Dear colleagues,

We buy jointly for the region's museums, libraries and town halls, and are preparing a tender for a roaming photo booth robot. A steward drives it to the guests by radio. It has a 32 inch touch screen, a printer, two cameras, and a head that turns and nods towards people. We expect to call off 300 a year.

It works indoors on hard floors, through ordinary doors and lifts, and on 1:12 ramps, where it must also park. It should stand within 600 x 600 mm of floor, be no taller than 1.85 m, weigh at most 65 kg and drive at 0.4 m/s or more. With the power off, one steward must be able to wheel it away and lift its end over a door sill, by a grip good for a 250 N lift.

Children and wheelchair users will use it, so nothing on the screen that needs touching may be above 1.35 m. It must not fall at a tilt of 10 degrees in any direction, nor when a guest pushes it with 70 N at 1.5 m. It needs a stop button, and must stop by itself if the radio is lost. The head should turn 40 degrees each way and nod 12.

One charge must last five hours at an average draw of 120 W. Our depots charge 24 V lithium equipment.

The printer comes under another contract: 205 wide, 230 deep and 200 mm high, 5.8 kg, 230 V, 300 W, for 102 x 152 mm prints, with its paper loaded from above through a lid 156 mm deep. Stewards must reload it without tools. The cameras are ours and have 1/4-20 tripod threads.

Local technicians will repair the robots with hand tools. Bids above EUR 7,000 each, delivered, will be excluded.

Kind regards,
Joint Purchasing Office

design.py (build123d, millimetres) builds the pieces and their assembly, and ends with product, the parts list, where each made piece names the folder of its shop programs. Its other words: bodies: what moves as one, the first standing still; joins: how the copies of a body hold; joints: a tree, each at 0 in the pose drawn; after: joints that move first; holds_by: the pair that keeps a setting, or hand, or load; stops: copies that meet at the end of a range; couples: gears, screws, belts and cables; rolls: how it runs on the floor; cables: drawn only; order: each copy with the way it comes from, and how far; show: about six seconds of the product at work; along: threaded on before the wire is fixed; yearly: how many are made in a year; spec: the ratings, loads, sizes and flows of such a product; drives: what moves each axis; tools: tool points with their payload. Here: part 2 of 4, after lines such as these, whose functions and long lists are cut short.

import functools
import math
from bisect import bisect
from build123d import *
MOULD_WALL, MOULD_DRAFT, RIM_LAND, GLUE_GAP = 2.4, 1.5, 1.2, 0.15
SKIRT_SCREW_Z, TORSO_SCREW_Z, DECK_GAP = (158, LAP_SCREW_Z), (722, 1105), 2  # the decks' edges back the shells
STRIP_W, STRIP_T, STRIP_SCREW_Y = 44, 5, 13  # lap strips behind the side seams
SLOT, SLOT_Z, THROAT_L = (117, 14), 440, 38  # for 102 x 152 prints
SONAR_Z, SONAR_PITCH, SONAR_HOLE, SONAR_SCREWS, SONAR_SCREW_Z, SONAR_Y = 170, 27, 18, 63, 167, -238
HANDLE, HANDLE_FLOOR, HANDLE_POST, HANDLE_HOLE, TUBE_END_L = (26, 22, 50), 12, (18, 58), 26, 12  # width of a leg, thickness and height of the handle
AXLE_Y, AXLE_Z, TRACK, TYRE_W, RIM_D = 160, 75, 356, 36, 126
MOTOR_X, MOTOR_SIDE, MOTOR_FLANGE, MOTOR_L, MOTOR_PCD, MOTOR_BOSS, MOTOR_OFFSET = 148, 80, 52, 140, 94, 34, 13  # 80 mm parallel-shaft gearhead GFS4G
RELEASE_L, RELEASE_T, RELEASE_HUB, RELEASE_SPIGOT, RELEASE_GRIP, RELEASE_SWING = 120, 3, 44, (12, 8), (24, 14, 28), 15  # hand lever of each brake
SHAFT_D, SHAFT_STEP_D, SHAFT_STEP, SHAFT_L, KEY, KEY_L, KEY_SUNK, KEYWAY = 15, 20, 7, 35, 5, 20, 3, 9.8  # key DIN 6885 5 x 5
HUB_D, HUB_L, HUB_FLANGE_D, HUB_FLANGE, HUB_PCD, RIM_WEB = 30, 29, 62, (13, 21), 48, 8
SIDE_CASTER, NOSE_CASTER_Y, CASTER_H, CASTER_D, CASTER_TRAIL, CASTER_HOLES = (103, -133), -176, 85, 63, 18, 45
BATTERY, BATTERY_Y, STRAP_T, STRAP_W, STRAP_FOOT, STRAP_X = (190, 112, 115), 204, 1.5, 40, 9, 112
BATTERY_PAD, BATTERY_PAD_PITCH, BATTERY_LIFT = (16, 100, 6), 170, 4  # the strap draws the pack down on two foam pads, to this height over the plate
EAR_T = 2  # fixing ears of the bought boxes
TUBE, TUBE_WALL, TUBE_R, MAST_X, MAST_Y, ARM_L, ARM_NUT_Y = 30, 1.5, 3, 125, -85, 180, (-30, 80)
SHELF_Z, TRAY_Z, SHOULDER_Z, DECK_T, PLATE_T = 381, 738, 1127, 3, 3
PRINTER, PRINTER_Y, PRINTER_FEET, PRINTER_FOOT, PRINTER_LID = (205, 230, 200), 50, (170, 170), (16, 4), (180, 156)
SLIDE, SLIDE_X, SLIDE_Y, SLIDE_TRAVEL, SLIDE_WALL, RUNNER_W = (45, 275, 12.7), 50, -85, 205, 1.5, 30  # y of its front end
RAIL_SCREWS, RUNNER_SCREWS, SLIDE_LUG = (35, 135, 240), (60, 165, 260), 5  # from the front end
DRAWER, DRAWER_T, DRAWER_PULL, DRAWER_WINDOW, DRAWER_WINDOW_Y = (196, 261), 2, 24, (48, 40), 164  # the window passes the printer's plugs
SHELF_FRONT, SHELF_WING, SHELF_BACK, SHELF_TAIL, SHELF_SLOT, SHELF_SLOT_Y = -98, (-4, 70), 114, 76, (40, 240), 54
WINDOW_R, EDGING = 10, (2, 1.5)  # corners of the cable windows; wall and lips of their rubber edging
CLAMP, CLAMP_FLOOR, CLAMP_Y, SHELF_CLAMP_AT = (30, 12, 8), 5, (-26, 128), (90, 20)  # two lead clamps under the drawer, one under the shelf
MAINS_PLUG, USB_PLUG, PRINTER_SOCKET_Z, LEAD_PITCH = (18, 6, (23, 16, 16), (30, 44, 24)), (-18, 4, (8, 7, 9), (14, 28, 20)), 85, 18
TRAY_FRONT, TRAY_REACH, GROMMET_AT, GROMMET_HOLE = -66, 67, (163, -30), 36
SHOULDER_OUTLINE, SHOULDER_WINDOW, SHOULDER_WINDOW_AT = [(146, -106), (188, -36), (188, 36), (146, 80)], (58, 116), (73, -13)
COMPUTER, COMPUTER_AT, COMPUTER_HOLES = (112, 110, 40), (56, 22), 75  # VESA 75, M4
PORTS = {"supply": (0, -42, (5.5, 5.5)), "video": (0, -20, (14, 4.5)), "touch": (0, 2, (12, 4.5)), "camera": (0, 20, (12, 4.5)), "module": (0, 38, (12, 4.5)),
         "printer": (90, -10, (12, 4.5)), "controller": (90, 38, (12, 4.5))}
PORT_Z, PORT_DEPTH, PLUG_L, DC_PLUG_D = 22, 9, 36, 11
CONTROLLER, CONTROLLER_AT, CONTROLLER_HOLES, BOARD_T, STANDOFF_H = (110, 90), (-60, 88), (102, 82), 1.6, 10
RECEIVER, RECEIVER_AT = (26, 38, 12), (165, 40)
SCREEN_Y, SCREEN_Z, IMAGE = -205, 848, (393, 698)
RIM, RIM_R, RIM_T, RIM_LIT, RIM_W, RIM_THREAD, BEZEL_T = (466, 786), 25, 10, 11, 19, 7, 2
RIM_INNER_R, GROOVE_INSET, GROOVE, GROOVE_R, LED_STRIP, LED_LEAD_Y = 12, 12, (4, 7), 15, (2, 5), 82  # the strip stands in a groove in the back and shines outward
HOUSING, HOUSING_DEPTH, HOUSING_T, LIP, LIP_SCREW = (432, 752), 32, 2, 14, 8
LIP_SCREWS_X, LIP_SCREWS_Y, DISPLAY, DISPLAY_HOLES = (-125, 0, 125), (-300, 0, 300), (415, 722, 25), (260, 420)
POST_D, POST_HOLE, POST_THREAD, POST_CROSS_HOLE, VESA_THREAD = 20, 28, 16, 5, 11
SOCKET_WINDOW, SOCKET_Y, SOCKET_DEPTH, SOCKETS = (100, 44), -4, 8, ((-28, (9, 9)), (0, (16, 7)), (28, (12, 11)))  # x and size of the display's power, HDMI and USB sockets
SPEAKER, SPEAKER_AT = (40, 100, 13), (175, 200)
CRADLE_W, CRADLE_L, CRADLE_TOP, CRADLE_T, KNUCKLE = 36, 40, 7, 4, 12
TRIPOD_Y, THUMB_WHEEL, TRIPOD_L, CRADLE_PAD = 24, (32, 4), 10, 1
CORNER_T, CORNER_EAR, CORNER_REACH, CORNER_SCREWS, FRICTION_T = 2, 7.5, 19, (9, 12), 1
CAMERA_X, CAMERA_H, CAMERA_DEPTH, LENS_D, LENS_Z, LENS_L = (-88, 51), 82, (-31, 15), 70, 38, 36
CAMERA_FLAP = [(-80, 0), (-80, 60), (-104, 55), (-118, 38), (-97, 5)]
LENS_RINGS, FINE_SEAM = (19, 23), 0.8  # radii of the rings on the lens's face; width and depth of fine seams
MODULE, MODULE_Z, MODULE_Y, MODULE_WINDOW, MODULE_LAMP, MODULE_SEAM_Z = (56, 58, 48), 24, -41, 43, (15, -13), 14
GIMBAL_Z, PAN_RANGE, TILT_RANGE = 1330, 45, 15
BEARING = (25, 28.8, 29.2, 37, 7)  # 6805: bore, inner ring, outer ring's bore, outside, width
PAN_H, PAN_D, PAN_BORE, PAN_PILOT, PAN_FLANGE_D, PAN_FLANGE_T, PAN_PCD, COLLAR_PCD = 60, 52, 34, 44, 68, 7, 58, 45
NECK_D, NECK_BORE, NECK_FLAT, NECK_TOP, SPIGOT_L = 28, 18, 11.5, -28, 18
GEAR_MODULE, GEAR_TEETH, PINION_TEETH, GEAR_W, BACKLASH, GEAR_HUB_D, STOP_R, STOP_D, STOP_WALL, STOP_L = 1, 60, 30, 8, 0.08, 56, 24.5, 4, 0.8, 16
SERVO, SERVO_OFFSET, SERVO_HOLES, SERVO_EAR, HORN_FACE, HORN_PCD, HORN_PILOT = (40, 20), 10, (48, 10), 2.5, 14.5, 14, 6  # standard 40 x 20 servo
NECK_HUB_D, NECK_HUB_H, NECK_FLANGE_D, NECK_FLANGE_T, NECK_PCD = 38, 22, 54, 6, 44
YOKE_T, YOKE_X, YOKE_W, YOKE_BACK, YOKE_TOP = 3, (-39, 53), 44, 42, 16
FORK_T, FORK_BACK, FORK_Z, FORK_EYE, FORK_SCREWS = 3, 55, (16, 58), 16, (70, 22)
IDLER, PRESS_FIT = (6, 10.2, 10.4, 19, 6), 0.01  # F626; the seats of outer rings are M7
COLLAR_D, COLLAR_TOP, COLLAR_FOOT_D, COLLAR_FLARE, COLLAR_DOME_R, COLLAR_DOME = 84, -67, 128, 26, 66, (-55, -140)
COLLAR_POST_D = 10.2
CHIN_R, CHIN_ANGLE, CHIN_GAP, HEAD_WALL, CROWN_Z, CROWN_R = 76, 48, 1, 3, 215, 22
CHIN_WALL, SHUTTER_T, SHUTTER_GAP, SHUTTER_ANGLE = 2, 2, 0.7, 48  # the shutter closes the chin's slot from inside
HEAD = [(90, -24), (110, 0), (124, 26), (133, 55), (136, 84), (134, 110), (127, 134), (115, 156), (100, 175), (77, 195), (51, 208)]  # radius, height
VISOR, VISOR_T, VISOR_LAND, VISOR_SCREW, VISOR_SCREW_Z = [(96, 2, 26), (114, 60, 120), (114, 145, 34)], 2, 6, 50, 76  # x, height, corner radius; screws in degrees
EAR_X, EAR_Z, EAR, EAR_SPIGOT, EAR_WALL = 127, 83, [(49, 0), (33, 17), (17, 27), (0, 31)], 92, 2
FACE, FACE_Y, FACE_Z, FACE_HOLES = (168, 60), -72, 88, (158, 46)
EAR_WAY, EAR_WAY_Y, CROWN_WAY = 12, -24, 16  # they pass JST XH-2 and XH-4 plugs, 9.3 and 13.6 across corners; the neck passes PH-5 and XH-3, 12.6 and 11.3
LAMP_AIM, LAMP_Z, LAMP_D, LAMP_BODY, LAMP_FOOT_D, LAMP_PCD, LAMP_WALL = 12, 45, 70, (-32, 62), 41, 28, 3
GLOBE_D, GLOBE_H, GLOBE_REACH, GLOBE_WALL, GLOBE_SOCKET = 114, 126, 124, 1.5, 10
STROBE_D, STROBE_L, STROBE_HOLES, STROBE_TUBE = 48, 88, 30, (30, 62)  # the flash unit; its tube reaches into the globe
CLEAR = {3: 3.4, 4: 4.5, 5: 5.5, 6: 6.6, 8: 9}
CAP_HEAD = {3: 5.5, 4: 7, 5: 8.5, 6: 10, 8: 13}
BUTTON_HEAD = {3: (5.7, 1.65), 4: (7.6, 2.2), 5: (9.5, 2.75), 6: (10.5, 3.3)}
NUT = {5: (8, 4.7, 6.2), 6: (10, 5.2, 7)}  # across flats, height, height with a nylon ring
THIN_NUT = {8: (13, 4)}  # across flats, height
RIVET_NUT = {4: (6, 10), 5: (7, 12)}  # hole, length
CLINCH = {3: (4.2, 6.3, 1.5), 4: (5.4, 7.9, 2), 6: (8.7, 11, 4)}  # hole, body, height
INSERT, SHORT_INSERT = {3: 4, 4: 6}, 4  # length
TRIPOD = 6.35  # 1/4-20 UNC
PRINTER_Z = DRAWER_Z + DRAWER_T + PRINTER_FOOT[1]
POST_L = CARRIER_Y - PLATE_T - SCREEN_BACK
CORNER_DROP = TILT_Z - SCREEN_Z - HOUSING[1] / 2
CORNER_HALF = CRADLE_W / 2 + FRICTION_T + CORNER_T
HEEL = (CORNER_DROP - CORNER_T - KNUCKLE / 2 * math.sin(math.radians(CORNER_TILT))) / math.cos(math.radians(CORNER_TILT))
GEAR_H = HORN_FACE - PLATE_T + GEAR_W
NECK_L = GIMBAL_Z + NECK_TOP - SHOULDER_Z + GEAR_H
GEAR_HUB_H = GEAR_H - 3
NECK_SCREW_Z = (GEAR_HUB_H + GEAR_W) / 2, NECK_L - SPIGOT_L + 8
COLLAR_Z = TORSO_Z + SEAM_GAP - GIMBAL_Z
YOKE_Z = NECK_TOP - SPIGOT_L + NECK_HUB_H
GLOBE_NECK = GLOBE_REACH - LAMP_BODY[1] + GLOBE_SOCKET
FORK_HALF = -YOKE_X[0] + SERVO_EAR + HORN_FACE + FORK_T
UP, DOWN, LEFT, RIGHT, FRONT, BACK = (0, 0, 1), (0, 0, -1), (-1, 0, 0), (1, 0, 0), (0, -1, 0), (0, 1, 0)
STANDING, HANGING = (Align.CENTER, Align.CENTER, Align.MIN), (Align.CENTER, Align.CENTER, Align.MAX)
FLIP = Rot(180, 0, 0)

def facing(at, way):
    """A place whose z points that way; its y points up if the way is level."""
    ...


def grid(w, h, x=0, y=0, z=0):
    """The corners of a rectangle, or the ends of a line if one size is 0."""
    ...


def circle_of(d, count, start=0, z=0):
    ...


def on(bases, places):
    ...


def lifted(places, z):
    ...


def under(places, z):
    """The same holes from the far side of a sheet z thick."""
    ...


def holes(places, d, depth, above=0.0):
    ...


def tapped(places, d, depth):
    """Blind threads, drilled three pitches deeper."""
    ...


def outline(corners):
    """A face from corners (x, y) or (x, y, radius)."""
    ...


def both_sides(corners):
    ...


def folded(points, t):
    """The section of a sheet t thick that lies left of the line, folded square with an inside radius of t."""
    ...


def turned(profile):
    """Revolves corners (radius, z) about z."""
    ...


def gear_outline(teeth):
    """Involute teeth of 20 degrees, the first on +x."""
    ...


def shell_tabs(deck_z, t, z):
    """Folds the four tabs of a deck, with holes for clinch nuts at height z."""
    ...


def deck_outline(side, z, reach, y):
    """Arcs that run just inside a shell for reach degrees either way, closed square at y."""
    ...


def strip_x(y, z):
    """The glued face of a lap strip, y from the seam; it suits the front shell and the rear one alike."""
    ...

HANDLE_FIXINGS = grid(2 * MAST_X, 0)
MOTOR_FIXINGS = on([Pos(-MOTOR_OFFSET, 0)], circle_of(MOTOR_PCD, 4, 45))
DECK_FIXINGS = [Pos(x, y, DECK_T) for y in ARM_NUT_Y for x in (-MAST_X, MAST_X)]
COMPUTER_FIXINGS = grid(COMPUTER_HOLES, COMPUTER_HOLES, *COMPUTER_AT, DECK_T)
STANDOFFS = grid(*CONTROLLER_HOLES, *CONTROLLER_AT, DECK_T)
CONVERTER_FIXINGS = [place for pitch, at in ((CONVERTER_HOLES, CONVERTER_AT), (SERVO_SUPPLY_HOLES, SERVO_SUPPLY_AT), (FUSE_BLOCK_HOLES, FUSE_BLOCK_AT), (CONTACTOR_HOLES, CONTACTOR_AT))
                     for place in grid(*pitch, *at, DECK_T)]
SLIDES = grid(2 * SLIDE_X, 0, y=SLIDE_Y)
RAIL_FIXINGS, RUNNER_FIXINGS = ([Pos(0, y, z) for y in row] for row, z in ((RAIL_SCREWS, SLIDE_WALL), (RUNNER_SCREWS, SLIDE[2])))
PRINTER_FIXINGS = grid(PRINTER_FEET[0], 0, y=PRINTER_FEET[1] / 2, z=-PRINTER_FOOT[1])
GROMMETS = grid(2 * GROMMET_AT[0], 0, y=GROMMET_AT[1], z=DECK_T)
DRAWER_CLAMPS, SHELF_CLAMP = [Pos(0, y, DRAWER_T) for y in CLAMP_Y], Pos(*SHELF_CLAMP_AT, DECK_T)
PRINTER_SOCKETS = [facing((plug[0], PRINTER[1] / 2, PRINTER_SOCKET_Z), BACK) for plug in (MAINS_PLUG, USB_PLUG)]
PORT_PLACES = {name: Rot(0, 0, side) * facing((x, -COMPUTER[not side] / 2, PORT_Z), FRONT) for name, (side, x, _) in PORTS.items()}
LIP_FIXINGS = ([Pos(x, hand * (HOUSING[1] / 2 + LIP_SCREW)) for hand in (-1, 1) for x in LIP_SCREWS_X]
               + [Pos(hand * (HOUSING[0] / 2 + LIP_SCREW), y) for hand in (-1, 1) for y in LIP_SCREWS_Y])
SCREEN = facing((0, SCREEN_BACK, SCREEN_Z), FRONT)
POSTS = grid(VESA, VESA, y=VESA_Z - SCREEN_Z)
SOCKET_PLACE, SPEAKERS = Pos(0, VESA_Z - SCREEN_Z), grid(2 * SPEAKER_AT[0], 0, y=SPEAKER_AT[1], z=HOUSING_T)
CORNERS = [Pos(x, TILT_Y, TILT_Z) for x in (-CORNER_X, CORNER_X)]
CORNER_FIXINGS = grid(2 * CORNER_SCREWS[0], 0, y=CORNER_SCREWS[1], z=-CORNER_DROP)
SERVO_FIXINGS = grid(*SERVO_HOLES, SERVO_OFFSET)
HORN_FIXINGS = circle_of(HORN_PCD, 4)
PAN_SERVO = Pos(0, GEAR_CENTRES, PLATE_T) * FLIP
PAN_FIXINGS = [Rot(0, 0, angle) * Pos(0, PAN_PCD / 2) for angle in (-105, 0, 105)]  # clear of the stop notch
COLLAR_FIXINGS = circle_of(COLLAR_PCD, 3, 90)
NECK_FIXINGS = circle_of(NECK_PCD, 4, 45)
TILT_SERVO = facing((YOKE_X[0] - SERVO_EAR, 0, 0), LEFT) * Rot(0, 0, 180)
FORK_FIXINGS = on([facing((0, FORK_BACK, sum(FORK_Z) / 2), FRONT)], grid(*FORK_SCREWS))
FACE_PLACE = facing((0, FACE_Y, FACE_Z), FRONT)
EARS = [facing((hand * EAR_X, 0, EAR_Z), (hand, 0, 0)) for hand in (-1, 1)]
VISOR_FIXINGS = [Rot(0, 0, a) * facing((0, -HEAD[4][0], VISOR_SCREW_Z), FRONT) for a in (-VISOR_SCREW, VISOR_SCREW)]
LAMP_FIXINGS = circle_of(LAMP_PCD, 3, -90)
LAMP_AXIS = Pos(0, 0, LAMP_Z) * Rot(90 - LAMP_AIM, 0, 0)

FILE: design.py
def servo_window(place, depth):
    with BuildSketch(Plane(place * Pos(SERVO_OFFSET, 0))) as window:
        Rectangle(SERVO[0] + 0.6, SERVO[1] + 0.6)
    extrude(window.sketch, depth, both=True, mode=Mode.SUBTRACT)


def stop_notch():
    """The pan gear's pin runs in it, and meets its ends 5 degrees past the range."""
    half = math.radians(PAN_RANGE + 5) + math.asin(STOP_D / 2 / STOP_R)
    with BuildSketch() as notch:
        Circle(STOP_R + STOP_D / 2 + 1)
        add(outline([(0, 0), *[(hand * PAN_D * math.sin(half), -PAN_D * math.cos(half)) for hand in (-1, 1)]]), mode=Mode.INTERSECT)
    return notch.sketch


def make_shoulder_plate():
    with BuildPart() as plate:
        with BuildSketch():
            add(outline(both_sides([(*corner, 6) for corner in SHOULDER_OUTLINE])))
            Circle(PAN_PILOT / 2 + 0.1, mode=Mode.SUBTRACT)
            add(stop_notch(), mode=Mode.SUBTRACT)
            with Locations(*grid(2 * SHOULDER_WINDOW_AT[0], 0, y=SHOULDER_WINDOW_AT[1])):
                RectangleRounded(*SHOULDER_WINDOW, 15, mode=Mode.SUBTRACT)
        extrude(amount=PLATE_T)
        shell_tabs(SHOULDER_Z, PLATE_T, TORSO_SCREW_Z[1])
        holes(lifted(PAN_FIXINGS, PLATE_T), CLEAR[4], PLATE_T)
        servo_window(PAN_SERVO, PLATE_T)
        holes(on([PAN_SERVO * FLIP], SERVO_FIXINGS), 3, PLATE_T)
    return plate.part


def make_printer_shelf():
    """Carries the drawer's slides; its wings back the side seams, and the printer's leads travel in its edged slot."""
    side, notch, behind, end = MAST_X + TUBE / 2, MAST_X - TUBE / 2 - 4, MAST_Y + TUBE / 2 + 6, SLIDE_Y + SLIDE[1]
    wing = round(strip_x(STRIP_W / 2, SHELF_Z + DECK_T) - STRIP_T - 1)
    with BuildPart() as shelf:
        with BuildSketch():
            add(outline(both_sides([(*corner, 4) for corner in [(notch, SHELF_FRONT), (notch, behind), (side, behind), (side, SHELF_WING[0]), (wing, SHELF_WING[0]), (wing, STRIP_W / 2),
                                                                (side, SHELF_WING[1]), (side, SHELF_BACK), (SHELF_TAIL, SHELF_BACK), (SHELF_TAIL, end)]])))
            with Locations((0, SHELF_SLOT_Y)):
                RectangleRounded(*SHELF_SLOT, WINDOW_R, mode=Mode.SUBTRACT)
        extrude(amount=DECK_T)
        holes(DECK_FIXINGS, CLEAR[5], DECK_T)
        holes(on(lifted(SLIDES, DECK_T - SLIDE_WALL), RAIL_FIXINGS) + [SHELF_CLAMP], CLINCH[4][0], DECK_T)
    return shelf.part


def make_printer_drawer():
    """Brings the printer's lid out through the doorway; its pull stands just behind the shut door."""
    front = PRINTER_Y - PRINTER[1] / 2
    with BuildPart() as drawer:
        with BuildSketch(Plane.YZ):
            add(folded([(front, 0), (front + DRAWER[1], 0), (front + DRAWER[1], DRAWER_PULL)], DRAWER_T))
        extrude(amount=DRAWER[0] / 2, both=True)
        fillet(drawer.edges().filter_by(Axis.Y).group_by(Axis.Z)[-1], 8)
        holes(on(lifted(SLIDES, DRAWER_T - SLIDE[2]), RUNNER_FIXINGS), CLEAR[4], DRAWER_T)
        holes(on([Pos(0, PRINTER_Y, DRAWER_T + PRINTER_FOOT[1])], PRINTER_FIXINGS), CLEAR[4], DRAWER_T)
        holes(DRAWER_CLAMPS, CLINCH[4][0], DRAWER_T)
        with BuildSketch():
            with Locations((0, DRAWER_WINDOW_Y)):
                RectangleRounded(*DRAWER_WINDOW, WINDOW_R)
        extrude(amount=DRAWER_T, mode=Mode.SUBTRACT)
    return drawer.part


def make_electronics_tray():
    with BuildPart() as tray:
        with BuildSketch() as blank:
            add(deck_outline(1, TRAY_Z, TRAY_REACH, TRAY_FRONT))
            fillet(blank.vertices().group_by(Axis.Y)[0], 20)
        extrude(amount=DECK_T)
        shell_tabs(TRAY_Z, DECK_T, TORSO_SCREW_Z[0])
        holes(DECK_FIXINGS, CLEAR[5], DECK_T)
        holes(COMPUTER_FIXINGS, CLEAR[4], DECK_T)
        holes(STANDOFFS, CLINCH[3][0], DECK_T)
        holes(CONVERTER_FIXINGS, CLINCH[4][0], DECK_T)
        holes(GROMMETS, GROMMET_HOLE, DECK_T)
    return tray.part


def circuit_board(size, pitch):
    with BuildSketch() as blank:
        RectangleRounded(*size, 3)
    extrude(blank.sketch, BOARD_T)
    holes(grid(*pitch, z=BOARD_T), 3.2, BOARD_T)


def make_controller_board():
    with BuildPart() as board:
        circuit_board(CONTROLLER, CONTROLLER_HOLES)
    return board.part


# ================================================================ Screen; z points to the viewer
def make_screen_housing():
    t = HOUSING_T
    with BuildPart() as tray:
        for turn, (across, length) in ((0, HOUSING), (90, HOUSING[::-1])):
            wall, lip = across / 2, across / 2 + LIP
            with BuildSketch(Plane.XZ.rotated((0, 0, turn))):
                add(folded([(-lip, HOUSING_DEPTH - t), (-wall, HOUSING_DEPTH - t), (-wall, 0), (wall, 0), (wall, HOUSING_DEPTH - t), (lip, HOUSING_DEPTH - t)], t))
            extrude(amount=length / 2 - 3 * t, both=True)
        holes(lifted(LIP_FIXINGS, HOUSING_DEPTH), CLEAR[3], t)
        holes(lifted(POSTS, t), CLEAR[6], t)
        holes(grid(*DISPLAY_HOLES, z=t), CLEAR[4], t)
        holes(on([SCREEN.inverse() * corner for corner in CORNERS], CORNER_FIXINGS), CLINCH[4][0], t)
        with BuildSketch():  # vents, sound openings and the window for the plugs
            with Locations(SOCKET_PLACE):
                RectangleRounded(*SOCKET_WINDOW, WINDOW_R)
            with Locations(*lifted(SPEAKERS, -t)):
                with GridLocations(0, 8, 1, 10):
                    SlotOverall(SPEAKER[0] - 12, 4)
            with Locations(*grid(0, 600)):
                with GridLocations(16, 0, 14, 1):
                    SlotOverall(40, 4, rotation=90)
        extrude(amount=t, mode=Mode.SUBTRACT)
    return tray.part


def rim_line(inset, r):
    """The screen's outline, inset from its edge."""
    with BuildSketch() as face:
        RectangleRounded(RIM[0] - 2 * inset, RIM[1] - 2 * inset, r)
    return face.sketch


def groove_band(width):
    """A band that stands on the inner wall of the rim's groove."""
    wall = GROOVE_INSET + GROOVE[0]
    with BuildSketch() as band:
        add(rim_line(wall - width, GROOVE_R + width))
        add(rim_line(wall, GROOVE_R), mode=Mode.SUBTRACT)
    return band.sketch


def make_light_rim():
    with BuildPart() as rim:
        with BuildSketch():
            add(rim_line(0, RIM_R))
            add(rim_line(RIM_W, RIM_INNER_R), mode=Mode.SUBTRACT)
        extrude(amount=RIM_T)
        with BuildSketch():
            add(groove_band(GROOVE[0]))
            with Locations((RIM[0] / 2 - RIM_W + 1, LED_LEAD_Y)):  # way for the strip's lead
                Rectangle(2 * GROOVE[0], GROOVE[0])
        extrude(amount=GROOVE[1], mode=Mode.SUBTRACT)
        tapped(under(LIP_FIXINGS, 0), 3, RIM_THREAD)  # with flat floors, which keep a wall behind the lit face
    return rim.part


def make_bezel():
    with BuildPart() as bezel:
        with BuildSketch():
            add(rim_line(RIM_LIT, RIM_R - RIM_LIT))
            Rectangle(IMAGE[0] + 0.6, IMAGE[1] + 0.6, mode=Mode.SUBTRACT)
        extrude(amount=BEZEL_T)
    return bezel.part


POST_MIDDLE = facing((POST_D / 2, 0, -POST_L / 2), RIGHT)


def make_screen_post():
    """Screwed on to the display's VESA boss with a tommy bar; it clamps the housing between them."""
    with BuildPart() as post:
        Cylinder(POST_D / 2, POST_L, align=HANGING)
        chamfer(post.edges().filter_by(GeomType.CIRCLE), 1)
        tapped([Pos(), Pos(0, 0, -POST_L) * FLIP], 6, POST_THREAD)
        holes([POST_MIDDLE], POST_CROSS_HOLE, POST_D)
    return post.part


def make_corner_bracket():
    with BuildPart() as bracket:
        with BuildSketch(Plane.XZ.offset(CORNER_EAR)):
            add(folded([(-CORNER_HALF, CORNER_EAR), (-CORNER_HALF, -CORNER_DROP), (CORNER_HALF, -CORNER_DROP), (CORNER_HALF, CORNER_EAR)], CORNER_T))
        extrude(amount=-CORNER_EAR - CORNER_REACH)
        with BuildSketch(Plane.YZ):
            add(outline([(-CORNER_EAR, -CORNER_DROP), (CORNER_REACH, -CORNER_DROP), (CORNER_REACH, -3), (6, CORNER_EAR - 1, 4), (-CORNER_EAR, CORNER_EAR - 1, 6)]))
        extrude(amount=CORNER_HALF, both=True, mode=Mode.INTERSECT)
        holes([facing((CORNER_HALF, 0, 0), RIGHT)], 5.2, 2 * CORNER_HALF)
        holes(lifted(CORNER_FIXINGS, CORNER_T), CLEAR[4], CORNER_T)
    return bracket.part


def make_cradle():
    """Carries a camera on a rubber pad and a 1/4-20 thumb screw; the corners of its heel are the stops."""
    front, floor = -KNUCKLE / 2, CRADLE_TOP - CRADLE_T
    with BuildPart() as cradle:
        with BuildSketch(Plane.YZ):
            add(outline([(front, -HEEL), (-front, -HEEL), (-front, floor), (front + CRADLE_L, floor), (front + CRADLE_L, CRADLE_TOP), (front, CRADLE_TOP)]))
        extrude(amount=CRADLE_W / 2, both=True)
        holes([facing((CRADLE_W / 2, 0, 0), RIGHT)], 5.1, CRADLE_W)
        holes([Pos(0, TRIPOD_Y, CRADLE_TOP)], 6.6, CRADLE_T)
    return cradle.part


# ================================================================ Neck
def bearing_seat(z, way):
    """Corners of a 6805 seat with its lead-in, from the mouth inward."""
    r = (BEARING[3] - PRESS_FIT) / 2
    return [(r + 0.5, z), (r, z + way * 0.5), (r, z + way * BEARING[4]), (PAN_BORE / 2, z + way * BEARING[4])]


PAN_PROFILE = [(PAN_PILOT / 2 - 0.5, 0), (PAN_PILOT / 2, 0.5), (PAN_PILOT / 2, PLATE_T), (PAN_FLANGE_D / 2, PLATE_T), (PAN_FLANGE_D / 2, PLATE_T + PAN_FLANGE_T),
               (PAN_D / 2, PLATE_T + PAN_FLANGE_T), (PAN_D / 2, PAN_H - 0.5), (PAN_D / 2 - 0.5, PAN_H)]


def make_pan_housing():
    with BuildPart() as housing:
        turned([*PAN_PROFILE, *bearing_seat(PAN_H, -1), *bearing_seat(0, 1)[::-1]])
        holes(lifted(PAN_FIXINGS, PLATE_T + PAN_FLANGE_T), 4, PAN_FLANGE_T)
        tapped(lifted(COLLAR_FIXINGS, PAN_H), 3, 9)
    return housing.part


SEAT_R, NECK_SEAT = BEARING[0] / 2, GEAR_H + PAN_H
SHAFT_PROFILE = [(SEAT_R - 0.82, 0), (SEAT_R - 0.02, 0.8), (SEAT_R - 0.02, NECK_SEAT - BEARING[4] - 0.5), (SEAT_R + PRESS_FIT / 2, NECK_SEAT - BEARING[4]),
                 (SEAT_R + PRESS_FIT / 2, NECK_SEAT), (NECK_D / 2, NECK_SEAT),
                 (NECK_D / 2, NECK_L - SPIGOT_L - SHUTTER_T), (SEAT_R - 0.02, NECK_L - SPIGOT_L - SHUTTER_T), (SEAT_R - 0.02, NECK_L - 0.8), (SEAT_R - 0.82, NECK_L)]
SET_SCREWS = [facing((0, NECK_FLAT, z), BACK) for z in NECK_SCREW_Z]
FLAT_W = 8


def make_pan_shaft():
    """Hollow for the head's leads, with a flat for each set screw."""
    with BuildPart() as shaft:
        turned([(NECK_BORE / 2, NECK_L), (NECK_BORE / 2, 0), *SHAFT_PROFILE])
        with Locations(*SET_SCREWS):
            Box(NECK_D, FLAT_W, 5, align=STANDING, mode=Mode.SUBTRACT)
    return shaft.part


GEAR_HUB = [(GEAR_HUB_D / 2, GEAR_W), (GEAR_HUB_D / 2, GEAR_HUB_H), (NECK_D / 2, GEAR_HUB_H), (NECK_D / 2, GEAR_H)]
GEAR_SCREW = facing((0, GEAR_HUB_D / 2, NECK_SCREW_Z[0]), BACK)
STOP_PIN = Pos(0, -STOP_R, GEAR_HUB_H)


def make_pan_gear():
    with BuildPart() as gear:
        extrude(gear_outline(GEAR_TEETH), GEAR_W)
        turned([(0, GEAR_H), (0, GEAR_W), *GEAR_HUB])
        Hole(SEAT_R)
        with Locations((0, 0, GEAR_H)):
            Cone(SEAT_R, SEAT_R + 0.4, 0.4, align=HANGING, mode=Mode.SUBTRACT)
        holes([GEAR_SCREW], 5, GEAR_HUB_D / 2)
        holes([STOP_PIN], STOP_D, GEAR_HUB_H)
    return gear.part


def make_pan_pinion():
    with BuildPart() as pinion:
        extrude(gear_outline(PINION_TEETH), GEAR_W)
        Hole(HORN_PILOT / 2)
        holes(lifted(HORN_FIXINGS, GEAR_W), CLEAR[3], GEAR_W)
    return pinion.part


NECK_HUB_PROFILE = [(NECK_HUB_D / 2 - 0.5, 0), (NECK_HUB_D / 2, 0.5), (NECK_HUB_D / 2, NECK_HUB_H - NECK_FLANGE_T), (NECK_FLANGE_D / 2, NECK_HUB_H - NECK_FLANGE_T), (NECK_FLANGE_D / 2, NECK_HUB_H)]
NECK_SOCKET = [(SEAT_R + 0.6, 0), (SEAT_R, 0.6), (SEAT_R, SPIGOT_L + 0.5), (NECK_BORE / 2, SPIGOT_L + 0.5)]
HUB_SCREW = facing((0, NECK_HUB_D / 2, NECK_SCREW_Z[1] - NECK_L + SPIGOT_L), BACK)


def make_neck_hub():
    with BuildPart() as hub:
        turned([*NECK_HUB_PROFILE, (NECK_BORE / 2, NECK_HUB_H), *NECK_SOCKET[::-1]])
        holes(lifted(NECK_FIXINGS, NECK_HUB_H), 4, NECK_FLANGE_T)
        holes([HUB_SCREW], 5, NECK_HUB_D / 2)
    return hub.part


def make_neck_shutter():
    """A bowl inside the chin that pans but does not tilt; its lip lies between the shaft's shoulder and the hub."""
    outer, top, bore = CHIN_R - CHIN_WALL - SHUTTER_GAP, NECK_TOP - SPIGOT_L, NECK_D / 2 + 0.3
    inner, lip = outer - SHUTTER_T, SEAT_R + 0.3
    on_ball = lambda r, x: (x, -math.sqrt(r * r - x * x))
    mouth, root = on_ball(outer, bore + 1), on_ball(inner, bore + SHUTTER_T)
    rim = [on_ball(r, r * math.sin(math.radians(SHUTTER_ANGLE))) for r in (outer, inner)]
    with BuildPart() as shutter:
        with BuildSketch(Plane.XZ):
            with BuildLine():
                Polyline(root, (root[0], top), (lip, top), (lip, top - SHUTTER_T), (bore, top - SHUTTER_T), (bore, mouth[1] + 1), mouth)
                RadiusArc(mouth, rim[0], -outer)
                Line(*rim)
                RadiusArc(rim[1], root, inner)
            make_face()
        revolve(axis=Axis.Z)
    return shutter.part

def make_tilt_yoke():
    left, right = YOKE_X
    with BuildPart() as yoke:
        with BuildSketch(Plane.XZ.offset(YOKE_W / 2)):
            add(folded([(left, YOKE_TOP), (left, YOKE_Z), (right, YOKE_Z), (right, YOKE_TOP)], YOKE_T))
        extrude(amount=-YOKE_W / 2 - YOKE_BACK)
        fillet(yoke.edges().filter_by(Axis.X).group_by(Axis.Z)[-1], 5)
        holes([Pos(0, 0, YOKE_Z + YOKE_T)], NECK_BORE + 0.5, YOKE_T)
        holes(lifted(NECK_FIXINGS, YOKE_Z + YOKE_T), CLEAR[4], YOKE_T)
        servo_window(TILT_SERVO, 2 * YOKE_T)
        holes(on([TILT_SERVO], lifted(SERVO_FIXINGS, -SERVO_EAR)), 3, YOKE_T)
        holes([facing((right, 0, 0), RIGHT)], IDLER[0], YOKE_T)
    return yoke.part


def make_tilt_bracket():
    low, high = FORK_Z
    with BuildPart() as fork:
        with BuildSketch(Plane.XY.offset(-FORK_EYE)):
            add(folded([(FORK_HALF, -FORK_EYE), (FORK_HALF, FORK_BACK), (-FORK_HALF, FORK_BACK), (-FORK_HALF, -FORK_EYE)], FORK_T))
        extrude(amount=FORK_EYE + high)
        with BuildSketch(Plane.YZ):
            add(outline([(-FORK_EYE, -FORK_EYE, 14), (12, -FORK_EYE, 14), (36, low), (FORK_BACK, low), (FORK_BACK, high), (30, high), (-FORK_EYE, 10, 14)]))
        extrude(amount=FORK_HALF, both=True, mode=Mode.INTERSECT)
        holes(lifted(FORK_FIXINGS, FORK_T), CLEAR[4], FORK_T)
        horn = facing((-FORK_HALF, 0, 0), LEFT)
        holes([horn], HORN_PILOT + 0.1, FORK_T)
        holes(on([horn], HORN_FIXINGS), CLEAR[3], FORK_T)
        holes([facing((FORK_HALF, 0, 0), RIGHT)], IDLER[3] - PRESS_FIT, FORK_T)
    return fork.part


# ================================================================ Collar, head and lamp
def collar_form(inset):
    foot, r = COLLAR_Z, COLLAR_D / 2 - inset
    lean = Vector(-math.tan(math.radians(MOULD_DRAFT)), 1)
    waist = Vector(r, COLLAR_TOP) + lean * (foot + COLLAR_FLARE - COLLAR_TOP)
    with BuildPart() as form:
        with BuildSketch(Plane.XZ):
            with BuildLine():
                rim = Vector(COLLAR_FOOT_D / 2 - 1.5 * inset, foot + RIM_LAND * (1 - inset / 4))
                Polyline(waist, Vector(r, COLLAR_TOP) - lean * inset, (0, COLLAR_TOP - inset), (0, foot), (rim.X, foot), rim)
                Spline(rim, waist, tangents=(Vector(-1, 0.6).normalized(), lean.normalized()))
            make_face()
        revolve(axis=Axis.Z)
        with Locations((0, *COLLAR_DOME)):
            Sphere(COLLAR_DOME_R - inset, arc_size1=math.degrees(math.asin((foot - COLLAR_DOME[1]) / (COLLAR_DOME_R - inset))), align=None, rotation=(0, 0, 90))
        split(bisect_by=Plane.XY.offset(foot))
        Sphere(CHIN_R + CHIN_GAP + inset, mode=Mode.SUBTRACT)
    return form.part


def collar_posts(inset):
    """Three drafted posts from the pan housing up to the cup."""
    floor = SHOULDER_Z + PAN_H - GIMBAL_Z + 1.5 * inset
    r, h = COLLAR_POST_D / 2 - inset, COLLAR_TOP - floor
    return [place * Solid.make_cone(r, r + h * math.tan(math.radians(0.8)), h) for place in lifted(COLLAR_FIXINGS, floor)]


def make_neck_collar():
    """Covers the top of the torso; the head rides over its cup, and its posts hold the upper bearing down."""
    with BuildPart() as collar:
        add(collar_posts(0))
        Sphere(CHIN_R + CHIN_GAP + 1, mode=Mode.SUBTRACT)
        add(collar_form(0) - collar_form(HEAD_WALL))
        add(collar_posts(2), mode=Mode.SUBTRACT)
        holes([Pos()], NECK_D + 2, -COLLAR_Z)
        holes(COLLAR_FIXINGS, CLEAR[3], GIMBAL_Z - SHOULDER_Z)
    return collar.part


@functools.cache
def head_form(inset):
    """An egg that stands on a ball about the crossing of the axes."""
    sin, cos = math.sin(math.radians(CHIN_ANGLE)), math.cos(math.radians(CHIN_ANGLE))
    cheek = Edge.make_spline([Vector(p) for p in [(CHIN_R * sin, -CHIN_R * cos), *HEAD, (CROWN_R, CROWN_Z)]], [Vector(cos, sin), Vector(-1, 0.15).normalized()])
    points = [cheek @ (k / 24) + Vector(UP).cross(cheek % (k / 24)) * inset for k in range(25)]
    with BuildPart() as form:
        with BuildSketch(Plane.YZ):
            with BuildLine():
                RadiusArc((0, inset - CHIN_R), points[0], inset - CHIN_R)
                Spline(*points)
                Polyline(points[-1], (0, points[-1].Y), (0, inset - CHIN_R))
            make_face()
        revolve(axis=Axis.Z)
    return form.part


def visor_outline(grow=0.0):
    (x0, z0, r0), (x1, z1, r1), (x2, z2, r2) = VISOR
    return outline(both_sides([(x0 + 0.74 * grow, z0 - grow, r0 + grow), (x1 + grow, z1 - 0.15 * grow, r1 + grow), (x2 + grow, z2 + grow, r2 + grow)]))


def visor_prism(grow=0.0):
    return extrude(Plane.XZ * visor_outline(grow), 200, mode=Mode.PRIVATE)


def make_head_shell():
    with BuildPart() as inside:  # ribs and bosses
        with Locations(*grid(FORK_SCREWS[0], 0, y=FORK_BACK, z=sum(FORK_Z) / 2)):
            Box(12, 100, FORK_SCREWS[1] + 14, align=(Align.CENTER, Align.MIN, Align.CENTER))
        with Locations(*on([FACE_PLACE], grid(FACE_HOLES[0] + 58, 0))):
            Box(70, FACE[1], 8, align=HANGING)
        with Locations(*lifted(EARS, -2 * EAR_WALL - 1)):
            Cylinder(60, 20, align=STANDING)
        with Locations((0, 0, CROWN_Z - 6)):
            Cylinder(CROWN_R + 4, 6, align=STANDING)
        add(visor_prism(VISOR_LAND) - head_form(VISOR_T + HEAD_WALL))
    with BuildPart() as lugs:
        with Locations(*VISOR_FIXINGS):
            Box(22, 14, 11, align=HANGING)
    with BuildPart() as head:
        add(head_form(0))
        add(head_form(HEAD_WALL) - inside.part, mode=Mode.SUBTRACT)
        add((visor_prism(-VISOR_LAND) - head_form(VISOR_T + HEAD_WALL + 0.5)), mode=Mode.SUBTRACT)
        add(lugs.part & head_form(1))
        add(visor_prism(0.4) - head_form(VISOR_T + 0.05), mode=Mode.SUBTRACT)
        with Locations(*EARS):
            Cylinder(60, 20, align=STANDING, mode=Mode.SUBTRACT)
        holes(EARS, EAR_SPIGOT + 0.4, EAR_WALL)
        holes(on(EARS, [Pos(0, EAR_WAY_Y)]), EAR_WAY, 8)
        Sphere(CHIN_R - CHIN_WALL, arc_size2=-25, align=None, mode=Mode.SUBTRACT)  # room for the shutter
        with BuildSketch(Plane.XY.offset(-CHIN_R)):  # the neck swings in this slot
            SlotCenterToCenter(2 * CHIN_R * math.sin(math.radians(TILT_RANGE)), NECK_D + 3, rotation=90)
        extrude(amount=20, mode=Mode.SUBTRACT)
        holes([Pos(0, 0, NECK_TOP - SPIGOT_L) * HUB_SCREW], 7, 0, 80)  # the key reaches the hub's set screw
        holes([Pos(0, 0, CROWN_Z)], CROWN_WAY, 8)
        holes(lifted(LAMP_FIXINGS, CROWN_Z), CLEAR[4], 8)
        holes(FORK_FIXINGS, 5, INSERT[4] + 3)
        holes(on([FACE_PLACE], grid(*FACE_HOLES)), 4, 8)
        holes(VISOR_FIXINGS, 4, 12)
    return head.part


def make_visor():
    with BuildPart() as visor:
        add(head_form(0) & visor_prism())
        add(head_form(VISOR_T), mode=Mode.SUBTRACT)
        holes(VISOR_FIXINGS, CLEAR[3], 5, 2)
    return visor.part


def ear_form(points, lean):
    with BuildPart() as form:
        with BuildSketch(Plane.XZ):
            with BuildLine():
                Spline(*points, tangents=((-lean, 1), (-1, 0)))
                Polyline(points[-1], (0, 0), points[0])
            make_face()
        revolve(axis=Axis.Z)
    return form.part


def ear_hollow():
    return ear_form([(EAR_SPIGOT / 2 - EAR_WALL, 0), *[(r * (1 - EAR_WALL / 40), z - EAR_WALL) for r, z in EAR[1:]]], 0.7)


def make_ear():
    with BuildPart() as ear:
        add(ear_form(EAR, 1))
        Cylinder(EAR[0][0], RIM_LAND, align=STANDING)
        Cylinder(EAR_SPIGOT / 2, EAR_WALL - 0.2, align=HANGING)
        add(ear_hollow(), mode=Mode.SUBTRACT)
        holes([Pos()], EAR_SPIGOT - 2 * EAR_WALL, EAR_WALL)
    return ear.part


def make_face_board():
    with BuildPart() as board:
        circuit_board(FACE, FACE_HOLES)
    return board.part


def make_lamp_holder():
    back, mouth = LAMP_BODY
    with BuildPart() as holder:
        with Locations(LAMP_AXIS * Pos(0, 0, back)):
            Cylinder(LAMP_D / 2, mouth - back, align=STANDING)
        fillet(holder.edges().filter_by(GeomType.CIRCLE).sort_by(Axis.Y)[-1], 4)
        Cylinder(LAMP_FOOT_D / 2, LAMP_Z, align=STANDING)
        holes([LAMP_AXIS * Pos(0, 0, mouth)], LAMP_D - 2 * LAMP_WALL, mouth - back - LAMP_WALL)
        rear = LAMP_AXIS * Pos(0, 0, back + LAMP_WALL)
        holes(on([rear], grid(STROBE_HOLES, 0)), CLEAR[3], LAMP_WALL)
        holes(on([rear], circle_of(STROBE_D + 6, 14)), 6, LAMP_WALL + 1)  # vents
        holes([FLIP], CROWN_WAY, 20)
        holes(under(LAMP_FIXINGS, 0), 5, INSERT[4] + 1.5)
    return holder.part


def globe_form(inset, neck):
    """About its own centre, with a neck that long toward -z; its long axis stands upright on the lamp."""
    with BuildPart() as form:
        upright = Plane(Rot(LAMP_AIM - 90, 0, 0))
        with BuildSketch(Plane((0, 0, 0), upright.y_dir, upright.x_dir)):
            Ellipse(GLOBE_D / 2 - inset, GLOBE_H / 2 - inset)
            split(bisect_by=Plane.YZ)
        revolve(axis=Axis((0, 0, 0), upright.z_dir))
        Cylinder(LAMP_D / 2 - LAMP_WALL - GLUE_GAP - inset, neck, align=HANGING)
    return form.part


def make_globe():
    """The flash's diffuser."""
    with BuildPart() as globe:
        add(globe_form(0, GLOBE_NECK))
        add(globe_form(GLOBE_WALL, GLOBE_NECK), mode=Mode.SUBTRACT)
    return globe.part


# ================================================================ Standard parts
def hex_socket(z, across, depth):
    with BuildSketch(Plane.XY.offset(z)) as socket:
        RegularPolygon(across / 2, 6, major_radius=False)
    extrude(socket.sketch, -depth, mode=Mode.SUBTRACT)


def shank(d, length):
    return [(0, -length), (0.39 * d, -length), (d / 2, 0.11 * d - length), (d / 2, 0)]


def make_cap_screw(d, length):
    with BuildPart() as screw:
        turned([*shank(d, length), (CAP_HEAD[d] / 2, 0), (CAP_HEAD[d] / 2, 0.9 * d), (0.45 * CAP_HEAD[d], d), (0, d)])
        hex_socket(d, 0.8 * d, 0.55 * d)
    return screw.part


def make_button_screw(d, length):
    head, h = BUTTON_HEAD[d]
    with BuildPart() as screw:
        with BuildSketch(Plane.XZ):
            with BuildLine():
                Polyline((0.4 * d, h), (0, h), *shank(d, length), (head / 2, 0), (head / 2, 0.15 * h))
                RadiusArc((0.4 * d, h), (head / 2, 0.15 * h), 0.6 * head)
            make_face()
        revolve(axis=Axis.Z)
        hex_socket(h, 0.62 * d, 0.6 * h)
    return screw.part


def make_shoulder_screw(shoulder, length, d, thread, head, h):
    """ISO 7379; the shoulder's end is at z = 0."""
    r = shoulder / 2 - 0.015
    with BuildPart() as screw:
        turned([*shank(d, thread), (r, 0), (r, length), (head / 2, length), (head / 2, length + h), (0, length + h)])
        hex_socket(length + h, shoulder / 2, h / 2)
    return screw.part


def make_tripod_screw():
    d, h = THUMB_WHEEL
    with BuildPart() as screw:
        turned([*shank(TRIPOD, TRIPOD_L), (d / 2, 0), (d / 2, h), (0, h)])
        holes(circle_of(d + 1, 16, z=h), 3, h)
    return screw.part


def make_set_screw(d, length):
    with BuildPart() as screw:
        turned([*shank(d, length), (0, 0)])
        hex_socket(0, d / 2, 2)
    return screw.part


def make_nut(d):
    across, h, ring = NUT[d]
    with BuildPart() as nut:
        with BuildSketch():
            RegularPolygon(across / 2, 6, major_radius=False)
        extrude(amount=h)
        Cylinder(0.46 * across, ring, align=STANDING)
        Hole(d / 2)
    return nut.part


def make_thin_nut(d):
    across, h = THIN_NUT[d]
    with BuildPart() as nut:
        with BuildSketch():
            RegularPolygon(across / 2, 6, major_radius=False)
            Circle(d / 2, mode=Mode.SUBTRACT)
        extrude(amount=h)
    return nut.part


def make_clinch_nut(d):
    hole, across, h = CLINCH[d]
    with BuildPart() as nut:
        turned([(d / 2, -0.9), (hole / 2, -0.9), (hole / 2, 0), (across / 2, 0), (across / 2, h), (d / 2, h)])
    return nut.part


def make_ring(bore, outside, h, z=0):
    """Washers, bearing rings, inserts and standoffs."""
    with BuildPart() as ring:
        turned([(bore / 2, z), (outside / 2, z), (outside / 2, z + h), (bore / 2, z + h)])
    return ring.part


def make_insert(d, length=None):
    length = length or INSERT[d]
    return make_ring(d, d + 1, length, -length)


def make_rivet_nut(d):
    hole, length = RIVET_NUT[d]
    return make_ring(d, hole, length, -length)


def make_pin(d, length, align=STANDING):
    with BuildPart() as pin:
        Cylinder(d / 2, length, align=align)
    return pin.part


def make_grommet(hole, t):
    r = hole / 2
    with BuildPart() as grommet:
        turned([(r - 2, -t - 1.5), (r + 2, -t - 1.5), (r + 2, -t), (r, -t), (r, 0), (r + 2, 0), (r + 2, 1.5), (r - 2, 1.5)])
    return grommet.part


def make_edging(window, t):
    """Rubber channel round a window in a sheet t thick, whose top is z = 0."""
    (w, h), (wall, lip) = window, EDGING
    with BuildPart() as edging:
        for grow, z, high in ((wall, -t - lip, lip), (0, -t, t), (wall, 0, lip)):
            with BuildSketch(Plane.XY.offset(z)):
                RectangleRounded(w + 2 * grow, h + 2 * grow, WINDOW_R + grow)
                RectangleRounded(w - 2 * wall, h - 2 * wall, WINDOW_R - wall, mode=Mode.SUBTRACT)
            extrude(amount=high)
    return edging.part


def make_lead_clamp():
    """Presses the printer's two leads against a sheet."""
    with BuildPart() as clamp:
        block(CLAMP, 2)
        with BuildSketch(Plane.XZ):
            for x, lead_d, _, _ in (MAINS_PLUG, USB_PLUG):
                with Locations((math.copysign(LEAD_PITCH / 2, x), 0)):
                    SlotOverall(2 * lead_d - 0.6, lead_d, rotation=90)
        extrude(amount=CLAMP[1], both=True, mode=Mode.SUBTRACT)
        with Locations((0, 0, CLAMP[2])):
            CounterBoreHole(CLEAR[4] / 2, BUTTON_HEAD[4][0] / 2 + 0.4, CLAMP[2] - CLAMP_FLOOR)
    return clamp.part


def make_tube_end():
    side = TUBE - 2 * TUBE_WALL
    with BuildPart() as end:
        with BuildSketch():
            RectangleRounded(side, side, TUBE_R)
            Circle(8 / 2, mode=Mode.SUBTRACT)
        extrude(amount=-TUBE_END_L)
    return end.part


def make_cradle_pad():
    with BuildPart() as pad:
        with BuildSketch():
            with Locations((0, (CRADLE_L - KNUCKLE) / 2 - TRIPOD_Y)):
                RectangleRounded(CRADLE_W - 2, CRADLE_L - 2, 3)
            Circle(4, mode=Mode.SUBTRACT)
        extrude(amount=-CRADLE_PAD)
    return pad.part


def make_cable_bush():
    r = NECK_BORE / 2
    with BuildPart() as bush:
        turned([(r - 1.2, -8), (r, -8), (r, 0), (r + 1.5, 0), (r + 1.5, 1.5), (r - 1.2, 1.5, 1)])
    return bush.part


def make_idler_outer():
    with BuildPart() as ring:
        _, _, bore, outside, w = IDLER
        turned([(bore / 2, 0), (outside / 2, 0), (outside / 2, w - 1.5), (11, w - 1.5), (11, w), (bore / 2, w)])
    return ring.part


# ================================================================ Bought units
def block(size, corner):
    with BuildSketch() as plan:
        RectangleRounded(*size[:2], corner)
    extrude(plan.sketch, size[2])


BRAKE_END = Pos(-MOTOR_OFFSET, 0, -MOTOR_L) * FLIP


def make_gearmotor():
    """About its shaft, which lies off the middle of the flange; the brake is at the far end."""
    with BuildPart() as motor:
        with Locations((-MOTOR_OFFSET, 0, 0)):
            Cylinder(MOTOR_SIDE / 2 - 2, MOTOR_L, align=HANGING)
        fillet(motor.edges().sort_by(Axis.Z)[0], 4)
        with BuildSketch():
            with Locations((-MOTOR_OFFSET, 0)):
                RectangleRounded(MOTOR_SIDE, MOTOR_SIDE, 5)
        extrude(amount=-MOTOR_FLANGE)
        Cylinder(MOTOR_BOSS / 2, 3, align=STANDING)
        holes([Pos(0, 0, 3)], SHAFT_STEP_D + 0.06, 33)
        holes(MOTOR_FIXINGS, 6.5, MOTOR_FLANGE)
        holes([BRAKE_END], RELEASE_SPIGOT[0] + 0.06, RELEASE_SPIGOT[1] + 0.1)
    return motor.part


def make_brake_lever():
    """Lifted, its cam holds the brake open and its switch breaks the driver's enable line."""
    with BuildPart() as lever:
        with BuildSketch(Plane.XY.offset(0.1)):
            Circle(RELEASE_HUB / 2)
            Rectangle(RELEASE_L, RELEASE_GRIP[1], align=(Align.MIN, Align.CENTER))
        extrude(amount=RELEASE_T)
        with Locations((RELEASE_L, 0, RELEASE_T + 0.1)):
            Box(*RELEASE_GRIP, align=(Align.MAX, Align.CENTER, Align.MAX))
        fillet(lever.edges().filter_by(Axis.Z).group_by(Axis.X)[-1], 5)
        with Locations((0, 0, 0.1)):
            Cylinder(RELEASE_SPIGOT[0] / 2, RELEASE_SPIGOT[1], align=HANGING)
    return lever.part


KEY_PLACE = Pos(SHAFT_D / 2 - KEY_SUNK, 0, SHAFT_STEP + 4)


def make_gearmotor_shaft():
    r, step = SHAFT_D / 2 - 0.01, SHAFT_STEP_D / 2
    with BuildPart() as shaft:
        turned([(0, -29.9), (step, -29.9), (step, SHAFT_STEP), (r, SHAFT_STEP), (r, SHAFT_L - 0.5), (r - 0.5, SHAFT_L), (0, SHAFT_L)])
        holes([Pos(0, 0, SHAFT_L)], 5, 12)
        with Locations(KEY_PLACE):
            add(make_key(), mode=Mode.SUBTRACT)
    return shaft.part


def make_key():
    with BuildPart() as key:
        with BuildSketch(Plane.YZ):
            with Locations((0, KEY_L / 2)):
                SlotOverall(KEY_L, KEY, rotation=90)
        extrude(amount=KEY)
    return key.part


WHEEL_WEB = MOTOR_X + SHAFT_STEP + HUB_FLANGE[1] - TRACK / 2


def make_wheel_rim():
    r, w = RIM_D / 2, TYRE_W / 2
    with BuildPart() as rim:
        turned([(HUB_D / 2, WHEEL_WEB), (r - 4, WHEEL_WEB, 3), (r - 4, -w), (r, -w), (r, w), (r - 4, w), (r - 4, WHEEL_WEB + RIM_WEB, 3), (HUB_D / 2, WHEEL_WEB + RIM_WEB)])
        holes(circle_of(HUB_PCD, 4, 45, WHEEL_WEB + RIM_WEB), CLEAR[5], RIM_WEB)
        holes(circle_of(88, 8, 0, w), 20, TYRE_W)
    return rim.part


def make_tyre():
    with BuildPart() as tyre:
        turned([(RIM_D / 2, -TYRE_W / 2), (AXLE_Z, -TYRE_W / 2, 6), (AXLE_Z, TYRE_W / 2, 6), (RIM_D / 2, TYRE_W / 2)])
    return tyre.part


CASTER_AXLE = facing((0, CASTER_TRAIL, CASTER_D / 2 - CASTER_H), RIGHT)


def make_caster_plate():
    with BuildPart() as plate:
        with BuildSketch():
            RectangleRounded(60, 60, 6)
        extrude(amount=-3)
        turned([(0, -3), (22, -3), (22, -8), (6, -8), (6, -16), (10, -16), (10, -18), (0, -18)])
        holes(grid(CASTER_HOLES, CASTER_HOLES), CLEAR[6], 3)
    return plate.part


def make_caster_fork():
    axle = CASTER_D / 2 - CASTER_H
    with BuildPart() as fork:
        with BuildSketch(Plane.YZ):
            add(outline([(-16, -12), (16, -12), (CASTER_TRAIL + 12, axle - 10, 8), (CASTER_TRAIL - 8, axle - 10, 8)]))
        extrude(amount=15, both=True)
        Box(24.2, 200, 200, mode=Mode.SUBTRACT)
        turned([(6.03, -8.05), (22, -8.05), (22, -15.95), (6.03, -15.95)])
        with Locations(CASTER_AXLE):
            Cylinder(3.97, 30)
    return fork.part


def make_plain_wheel(d, w, bore, edge):
    with BuildPart() as wheel:
        turned([(bore / 2, -w / 2), (d / 2, -w / 2, edge), (d / 2, w / 2, edge), (bore / 2, w / 2)])
    return wheel.part


def make_box_unit(size, pitch):
    """A cased unit with fixing ears for M4 screws."""
    with BuildPart() as unit:
        block(size, 3)
        block((pitch[0] + 10, pitch[1] + 16, EAR_T) if pitch[0] else (16, pitch[1] + 10, EAR_T), 2)
        holes(grid(*pitch, z=EAR_T), CLEAR[4], EAR_T)
    return unit.part


def make_battery():
    with BuildPart() as pack:
        block(BATTERY, 6)
        fillet(pack.edges().group_by(Axis.Z)[-1], 4)
        with Locations(*grid(0, STRAP_W + 5, z=BATTERY[2])):  # ribs either side of the strap
            Box(120, 4, 2, align=STANDING)
    return pack.part


def make_battery_pad():  # drawn at its free thickness
    with BuildPart() as pad:
        Box(*BATTERY_PAD, align=STANDING)
    return pad.part


def make_printer():
    w, deep, h = PRINTER
    with BuildPart() as printer:
        block(PRINTER, 8)
        fillet(printer.edges().group_by(Axis.Z)[-1], 5)
        with BuildSketch(Plane.XY.offset(h)):  # seam of the lid
            with Locations((0, (deep - PRINTER_LID[1]) / 2 - 10)):
                RectangleRounded(*PRINTER_LID, 6)
                RectangleRounded(PRINTER_LID[0] - 2, PRINTER_LID[1] - 2, 5, mode=Mode.SUBTRACT)
        extrude(amount=-1, mode=Mode.SUBTRACT)
        with Locations(*grid(*PRINTER_FEET)):
            Cylinder(PRINTER_FOOT[0] / 2, PRINTER_FOOT[1], align=HANGING)
        holes(under(PRINTER_FIXINGS, 0), 4, 10)
        with Locations((0, -deep / 2, SLOT_Z - PRINTER_Z)):
            Box(SLOT[0] - 8, 30, 5, mode=Mode.SUBTRACT)
        for place, (_, _, nose, _) in zip(PRINTER_SOCKETS, (MAINS_PLUG, USB_PLUG)):
            with Locations(place):
                add(plug_nose(nose), mode=Mode.SUBTRACT)
    return printer.part


def plug_nose(size):
    """Keyed by two cut corners."""
    with BuildPart() as nose:
        Box(*size, align=HANGING)
        chamfer(nose.edges().filter_by(Axis.Z).group_by(Axis.Y)[-1], size[1] / 4)
    return nose.part


def make_angled_plug(nose, case):
    """Its lead leaves downward."""
    with BuildPart() as plug:
        with BuildSketch():
            with Locations((0, -case[1] / 4)):
                RectangleRounded(*case[:2], 4)
        extrude(amount=case[2])
        fillet(plug.edges().group_by(Axis.Z)[-1], 3)
        add(plug_nose(nose))
    return plug.part


def make_dc_plug():
    barrel, r = PORTS["supply"][2][0] / 2, DC_PLUG_D / 2
    with BuildPart() as plug:
        turned([(0, -PORT_DEPTH), (barrel, -PORT_DEPTH), (barrel, 0), (r, 0), (r, 2 * PLUG_L / 3), (r - 1.5, PLUG_L), (0, PLUG_L)])
    return plug.part


def make_handle():
    leg, t, h = HANDLE
    with BuildPart() as handle:
        with BuildSketch(Plane.XZ):
            add(outline(both_sides([(MAST_X - leg / 2, h - 16, 12), (MAST_X - leg / 2, 0), (MAST_X + leg / 2, 0), (MAST_X + leg / 2, h, 30)])))
        extrude(amount=t / 2, both=True)
        fillet([edge for edge in handle.faces().filter_by(Axis.Y).edges() if edge.center().Z > 1], 5)
        holes(HANDLE_FIXINGS, CLEAR[8], 0, h)
        holes(lifted(HANDLE_FIXINGS, HANDLE_FLOOR), CAP_HEAD[8] + 1, 0, h)
    return handle.part


def slide_bar(w, y, length, z, h, mode=Mode.ADD):
    with Locations((0, y, z)):
        Box(w, length, h, align=(Align.CENTER, Align.MIN, Align.MIN), mode=mode)


def make_slide_rail():
    """A lipped channel, shut at the front, with two lugs that end the runner's travel."""
    (w, length, h), t = SLIDE, SLIDE_WALL
    with BuildPart() as rail:
        slide_bar(w, 0, length, 0, h - t)
        slide_bar(w - 2 * t, t, length, t, h - 3 * t, Mode.SUBTRACT)
        slide_bar(RUNNER_W + 0.2, t, length, t, h, Mode.SUBTRACT)
        for x in (-RUNNER_W / 3, RUNNER_W / 3):
            with Locations((x, t + SLIDE_LUG + SLIDE_TRAVEL, t)):
                Box(SLIDE_LUG, SLIDE_LUG, 2, align=(Align.CENTER, Align.MIN, Align.MIN))
        holes(RAIL_FIXINGS, CLEAR[4], t)
    return rail.part


def make_slide_runner():
    """Its balls are drawn as one with it."""
    (w, length, h), t = SLIDE, SLIDE_WALL
    floor = t + BUTTON_HEAD[4][1] + 0.5
    with BuildPart() as runner:
        slide_bar(w - 2 * t - 0.1, t, length - t, t + 0.05, h - 3 * t - 0.1)
        slide_bar(RUNNER_W, t, length - t, floor, h - floor)
        slide_bar(RUNNER_W, t + SLIDE_LUG, length, 0, floor, Mode.SUBTRACT)
        slide_bar(RUNNER_W / 3, 0, length, 0, floor, Mode.SUBTRACT)
        holes(lifted(RAIL_FIXINGS, h - t), 9, h - floor)
        holes(RUNNER_FIXINGS, 4, h - floor)
    return runner.part


def make_speaker():
    with BuildPart() as case:
        block(SPEAKER, 6)
    return case.part


def make_computer():
    with BuildPart() as case:
        block(COMPUTER, 10)
        holes(under(grid(COMPUTER_HOLES, COMPUTER_HOLES), 0), 4, 8)
        for name, (_, _, size) in PORTS.items():
            if name == "supply":
                holes([PORT_PLACES[name]], size[0], PORT_DEPTH)
            else:
                with Locations(PORT_PLACES[name]):
                    Box(*size, PORT_DEPTH, align=HANGING, mode=Mode.SUBTRACT)
    return case.part


def make_receiver():
    with BuildPart() as case:
        block(RECEIVER, 2)
    return case.part


def make_sonar():
    with BuildPart() as sonar:
        with BuildSketch():
            Rectangle(45, 20)
        extrude(amount=-BOARD_T)
        with Locations(*grid(SONAR_PITCH, 0)):
            Cylinder(8, 13, align=STANDING)
        with Locations((0, -6, -BOARD_T)):  # keyed socket
            Box(12, 6, 7, align=HANGING)
    return sonar.part


def make_display():
    face = HOUSING_DEPTH + RIM_T
    with BuildPart() as display:
        with Locations((0, 0, face - 0.1)):
            Box(*DISPLAY, align=HANGING)
            Box(*IMAGE, BEZEL_T + 0.1, align=STANDING)
        with Locations(*lifted(grid(*DISPLAY_HOLES) + POSTS, HOUSING_T)):
            Cylinder(POST_D / 2, face - DISPLAY[2], align=STANDING)
        with Locations(SOCKET_PLACE * Pos(0, SOCKET_Y, 5)):  # video, touch and amplifier boards
            with Locations((0, -43)):
                Box(160, 110, face - DISPLAY[2], align=STANDING)
            for x, size in SOCKETS:
                with Locations((x, 0)):
                    Box(*size, SOCKET_DEPTH, align=STANDING, mode=Mode.SUBTRACT)
        holes(under(grid(*DISPLAY_HOLES), -HOUSING_T), 4, 10)
        holes(under(POSTS, -HOUSING_T), 6, VESA_THREAD)  # VESA 200
    return display.part


def make_led_strip():
    with BuildPart() as strip:
        extrude(groove_band(LED_STRIP[0]), LED_STRIP[1])
    return strip.part


LENS_PLACE, SHOE_PLACE, FLASH_PLACE = facing((0, CAMERA_DEPTH[0], LENS_Z), FRONT), Pos(0, CAMERA_DEPTH[0] + 24, CAMERA_H), Pos(-54, CAMERA_DEPTH[0], CAMERA_H - 6)


def make_camera():
    """About its tripod socket."""
    (left, right), (front, back) = CAMERA_X, CAMERA_DEPTH
    with BuildPart() as camera:
        with BuildSketch(Plane.XZ.offset(-back)):
            add(outline([(left, 0, 8), (right, 0, 4), (right, CAMERA_H, 5), (left + 6, CAMERA_H, 8), (left - 3, 50, 20)]))
        extrude(amount=back - front)
        fillet(camera.faces().filter_by(Axis.Y).edges(), 2.5)
        with BuildSketch(Plane.XZ.offset(-front - 8)):
            add(outline([(*corner, 8) for corner in CAMERA_FLAP]))
        extrude(amount=-14)
        with Locations(facing((0, front, LENS_Z), FRONT)):
            Cylinder(LENS_D / 2 + 1, 6, align=STANDING)
        holes([FLIP], TRIPOD, 7)
        add([LENS_PLACE * make_camera_lens(), SHOE_PLACE * make_camera_shoe(), FLASH_PLACE * make_camera_flash()], mode=Mode.SUBTRACT)
    return camera.part


def make_camera_lens():
    r = LENS_D / 2
    with BuildPart() as lens:
        bayonet = [(0, 0), (24, 0), (24, 2), (22, 2), (22, 6)]
        turned([*bayonet, (r, 6), (r, LENS_L - 2), (r - 2, LENS_L), (r - 7, LENS_L), (r - 8, LENS_L - 2), (15, LENS_L - 2), (15, LENS_L - 1), (12, LENS_L - 1), (10, LENS_L - 5), (0, LENS_L - 3)])
        add([make_ring(2 * ring, 2 * (ring + FINE_SEAM), FINE_SEAM, LENS_L - 2 - FINE_SEAM) for ring in LENS_RINGS], mode=Mode.SUBTRACT)
    return lens.part


def make_camera_shoe():
    with BuildPart() as shoe:
        with BuildSketch(Plane.XZ):
            add(outline(both_sides([(12, -3), (9, 0), (19, 0), (13, 8, 3)])))
        extrude(amount=14, both=True)
    return shoe.part


def make_camera_flash():
    """The dark flash window in the top front edge."""
    with BuildPart() as window:
        with BuildSketch(Plane.XZ):
            SlotOverall(36, 4)
        extrude(amount=1, both=True)
        with BuildSketch(Plane.XZ.offset(-1)):  # its rim inside the case
            SlotOverall(38, 6)
        extrude(amount=-1)
    return window.part


def make_module():
    w, h, deep = MODULE
    with BuildPart() as module:
        with BuildSketch(Plane.XZ):
            RectangleRounded(w, h, 9)
        extrude(amount=-deep)
        fillet(module.faces().filter_by(Axis.Y).edges(), 2)
        with BuildSketch(Plane.XZ):
            RectangleRounded(MODULE_WINDOW, MODULE_WINDOW, 5)
        extrude(amount=-2, mode=Mode.SUBTRACT)
    return module.part
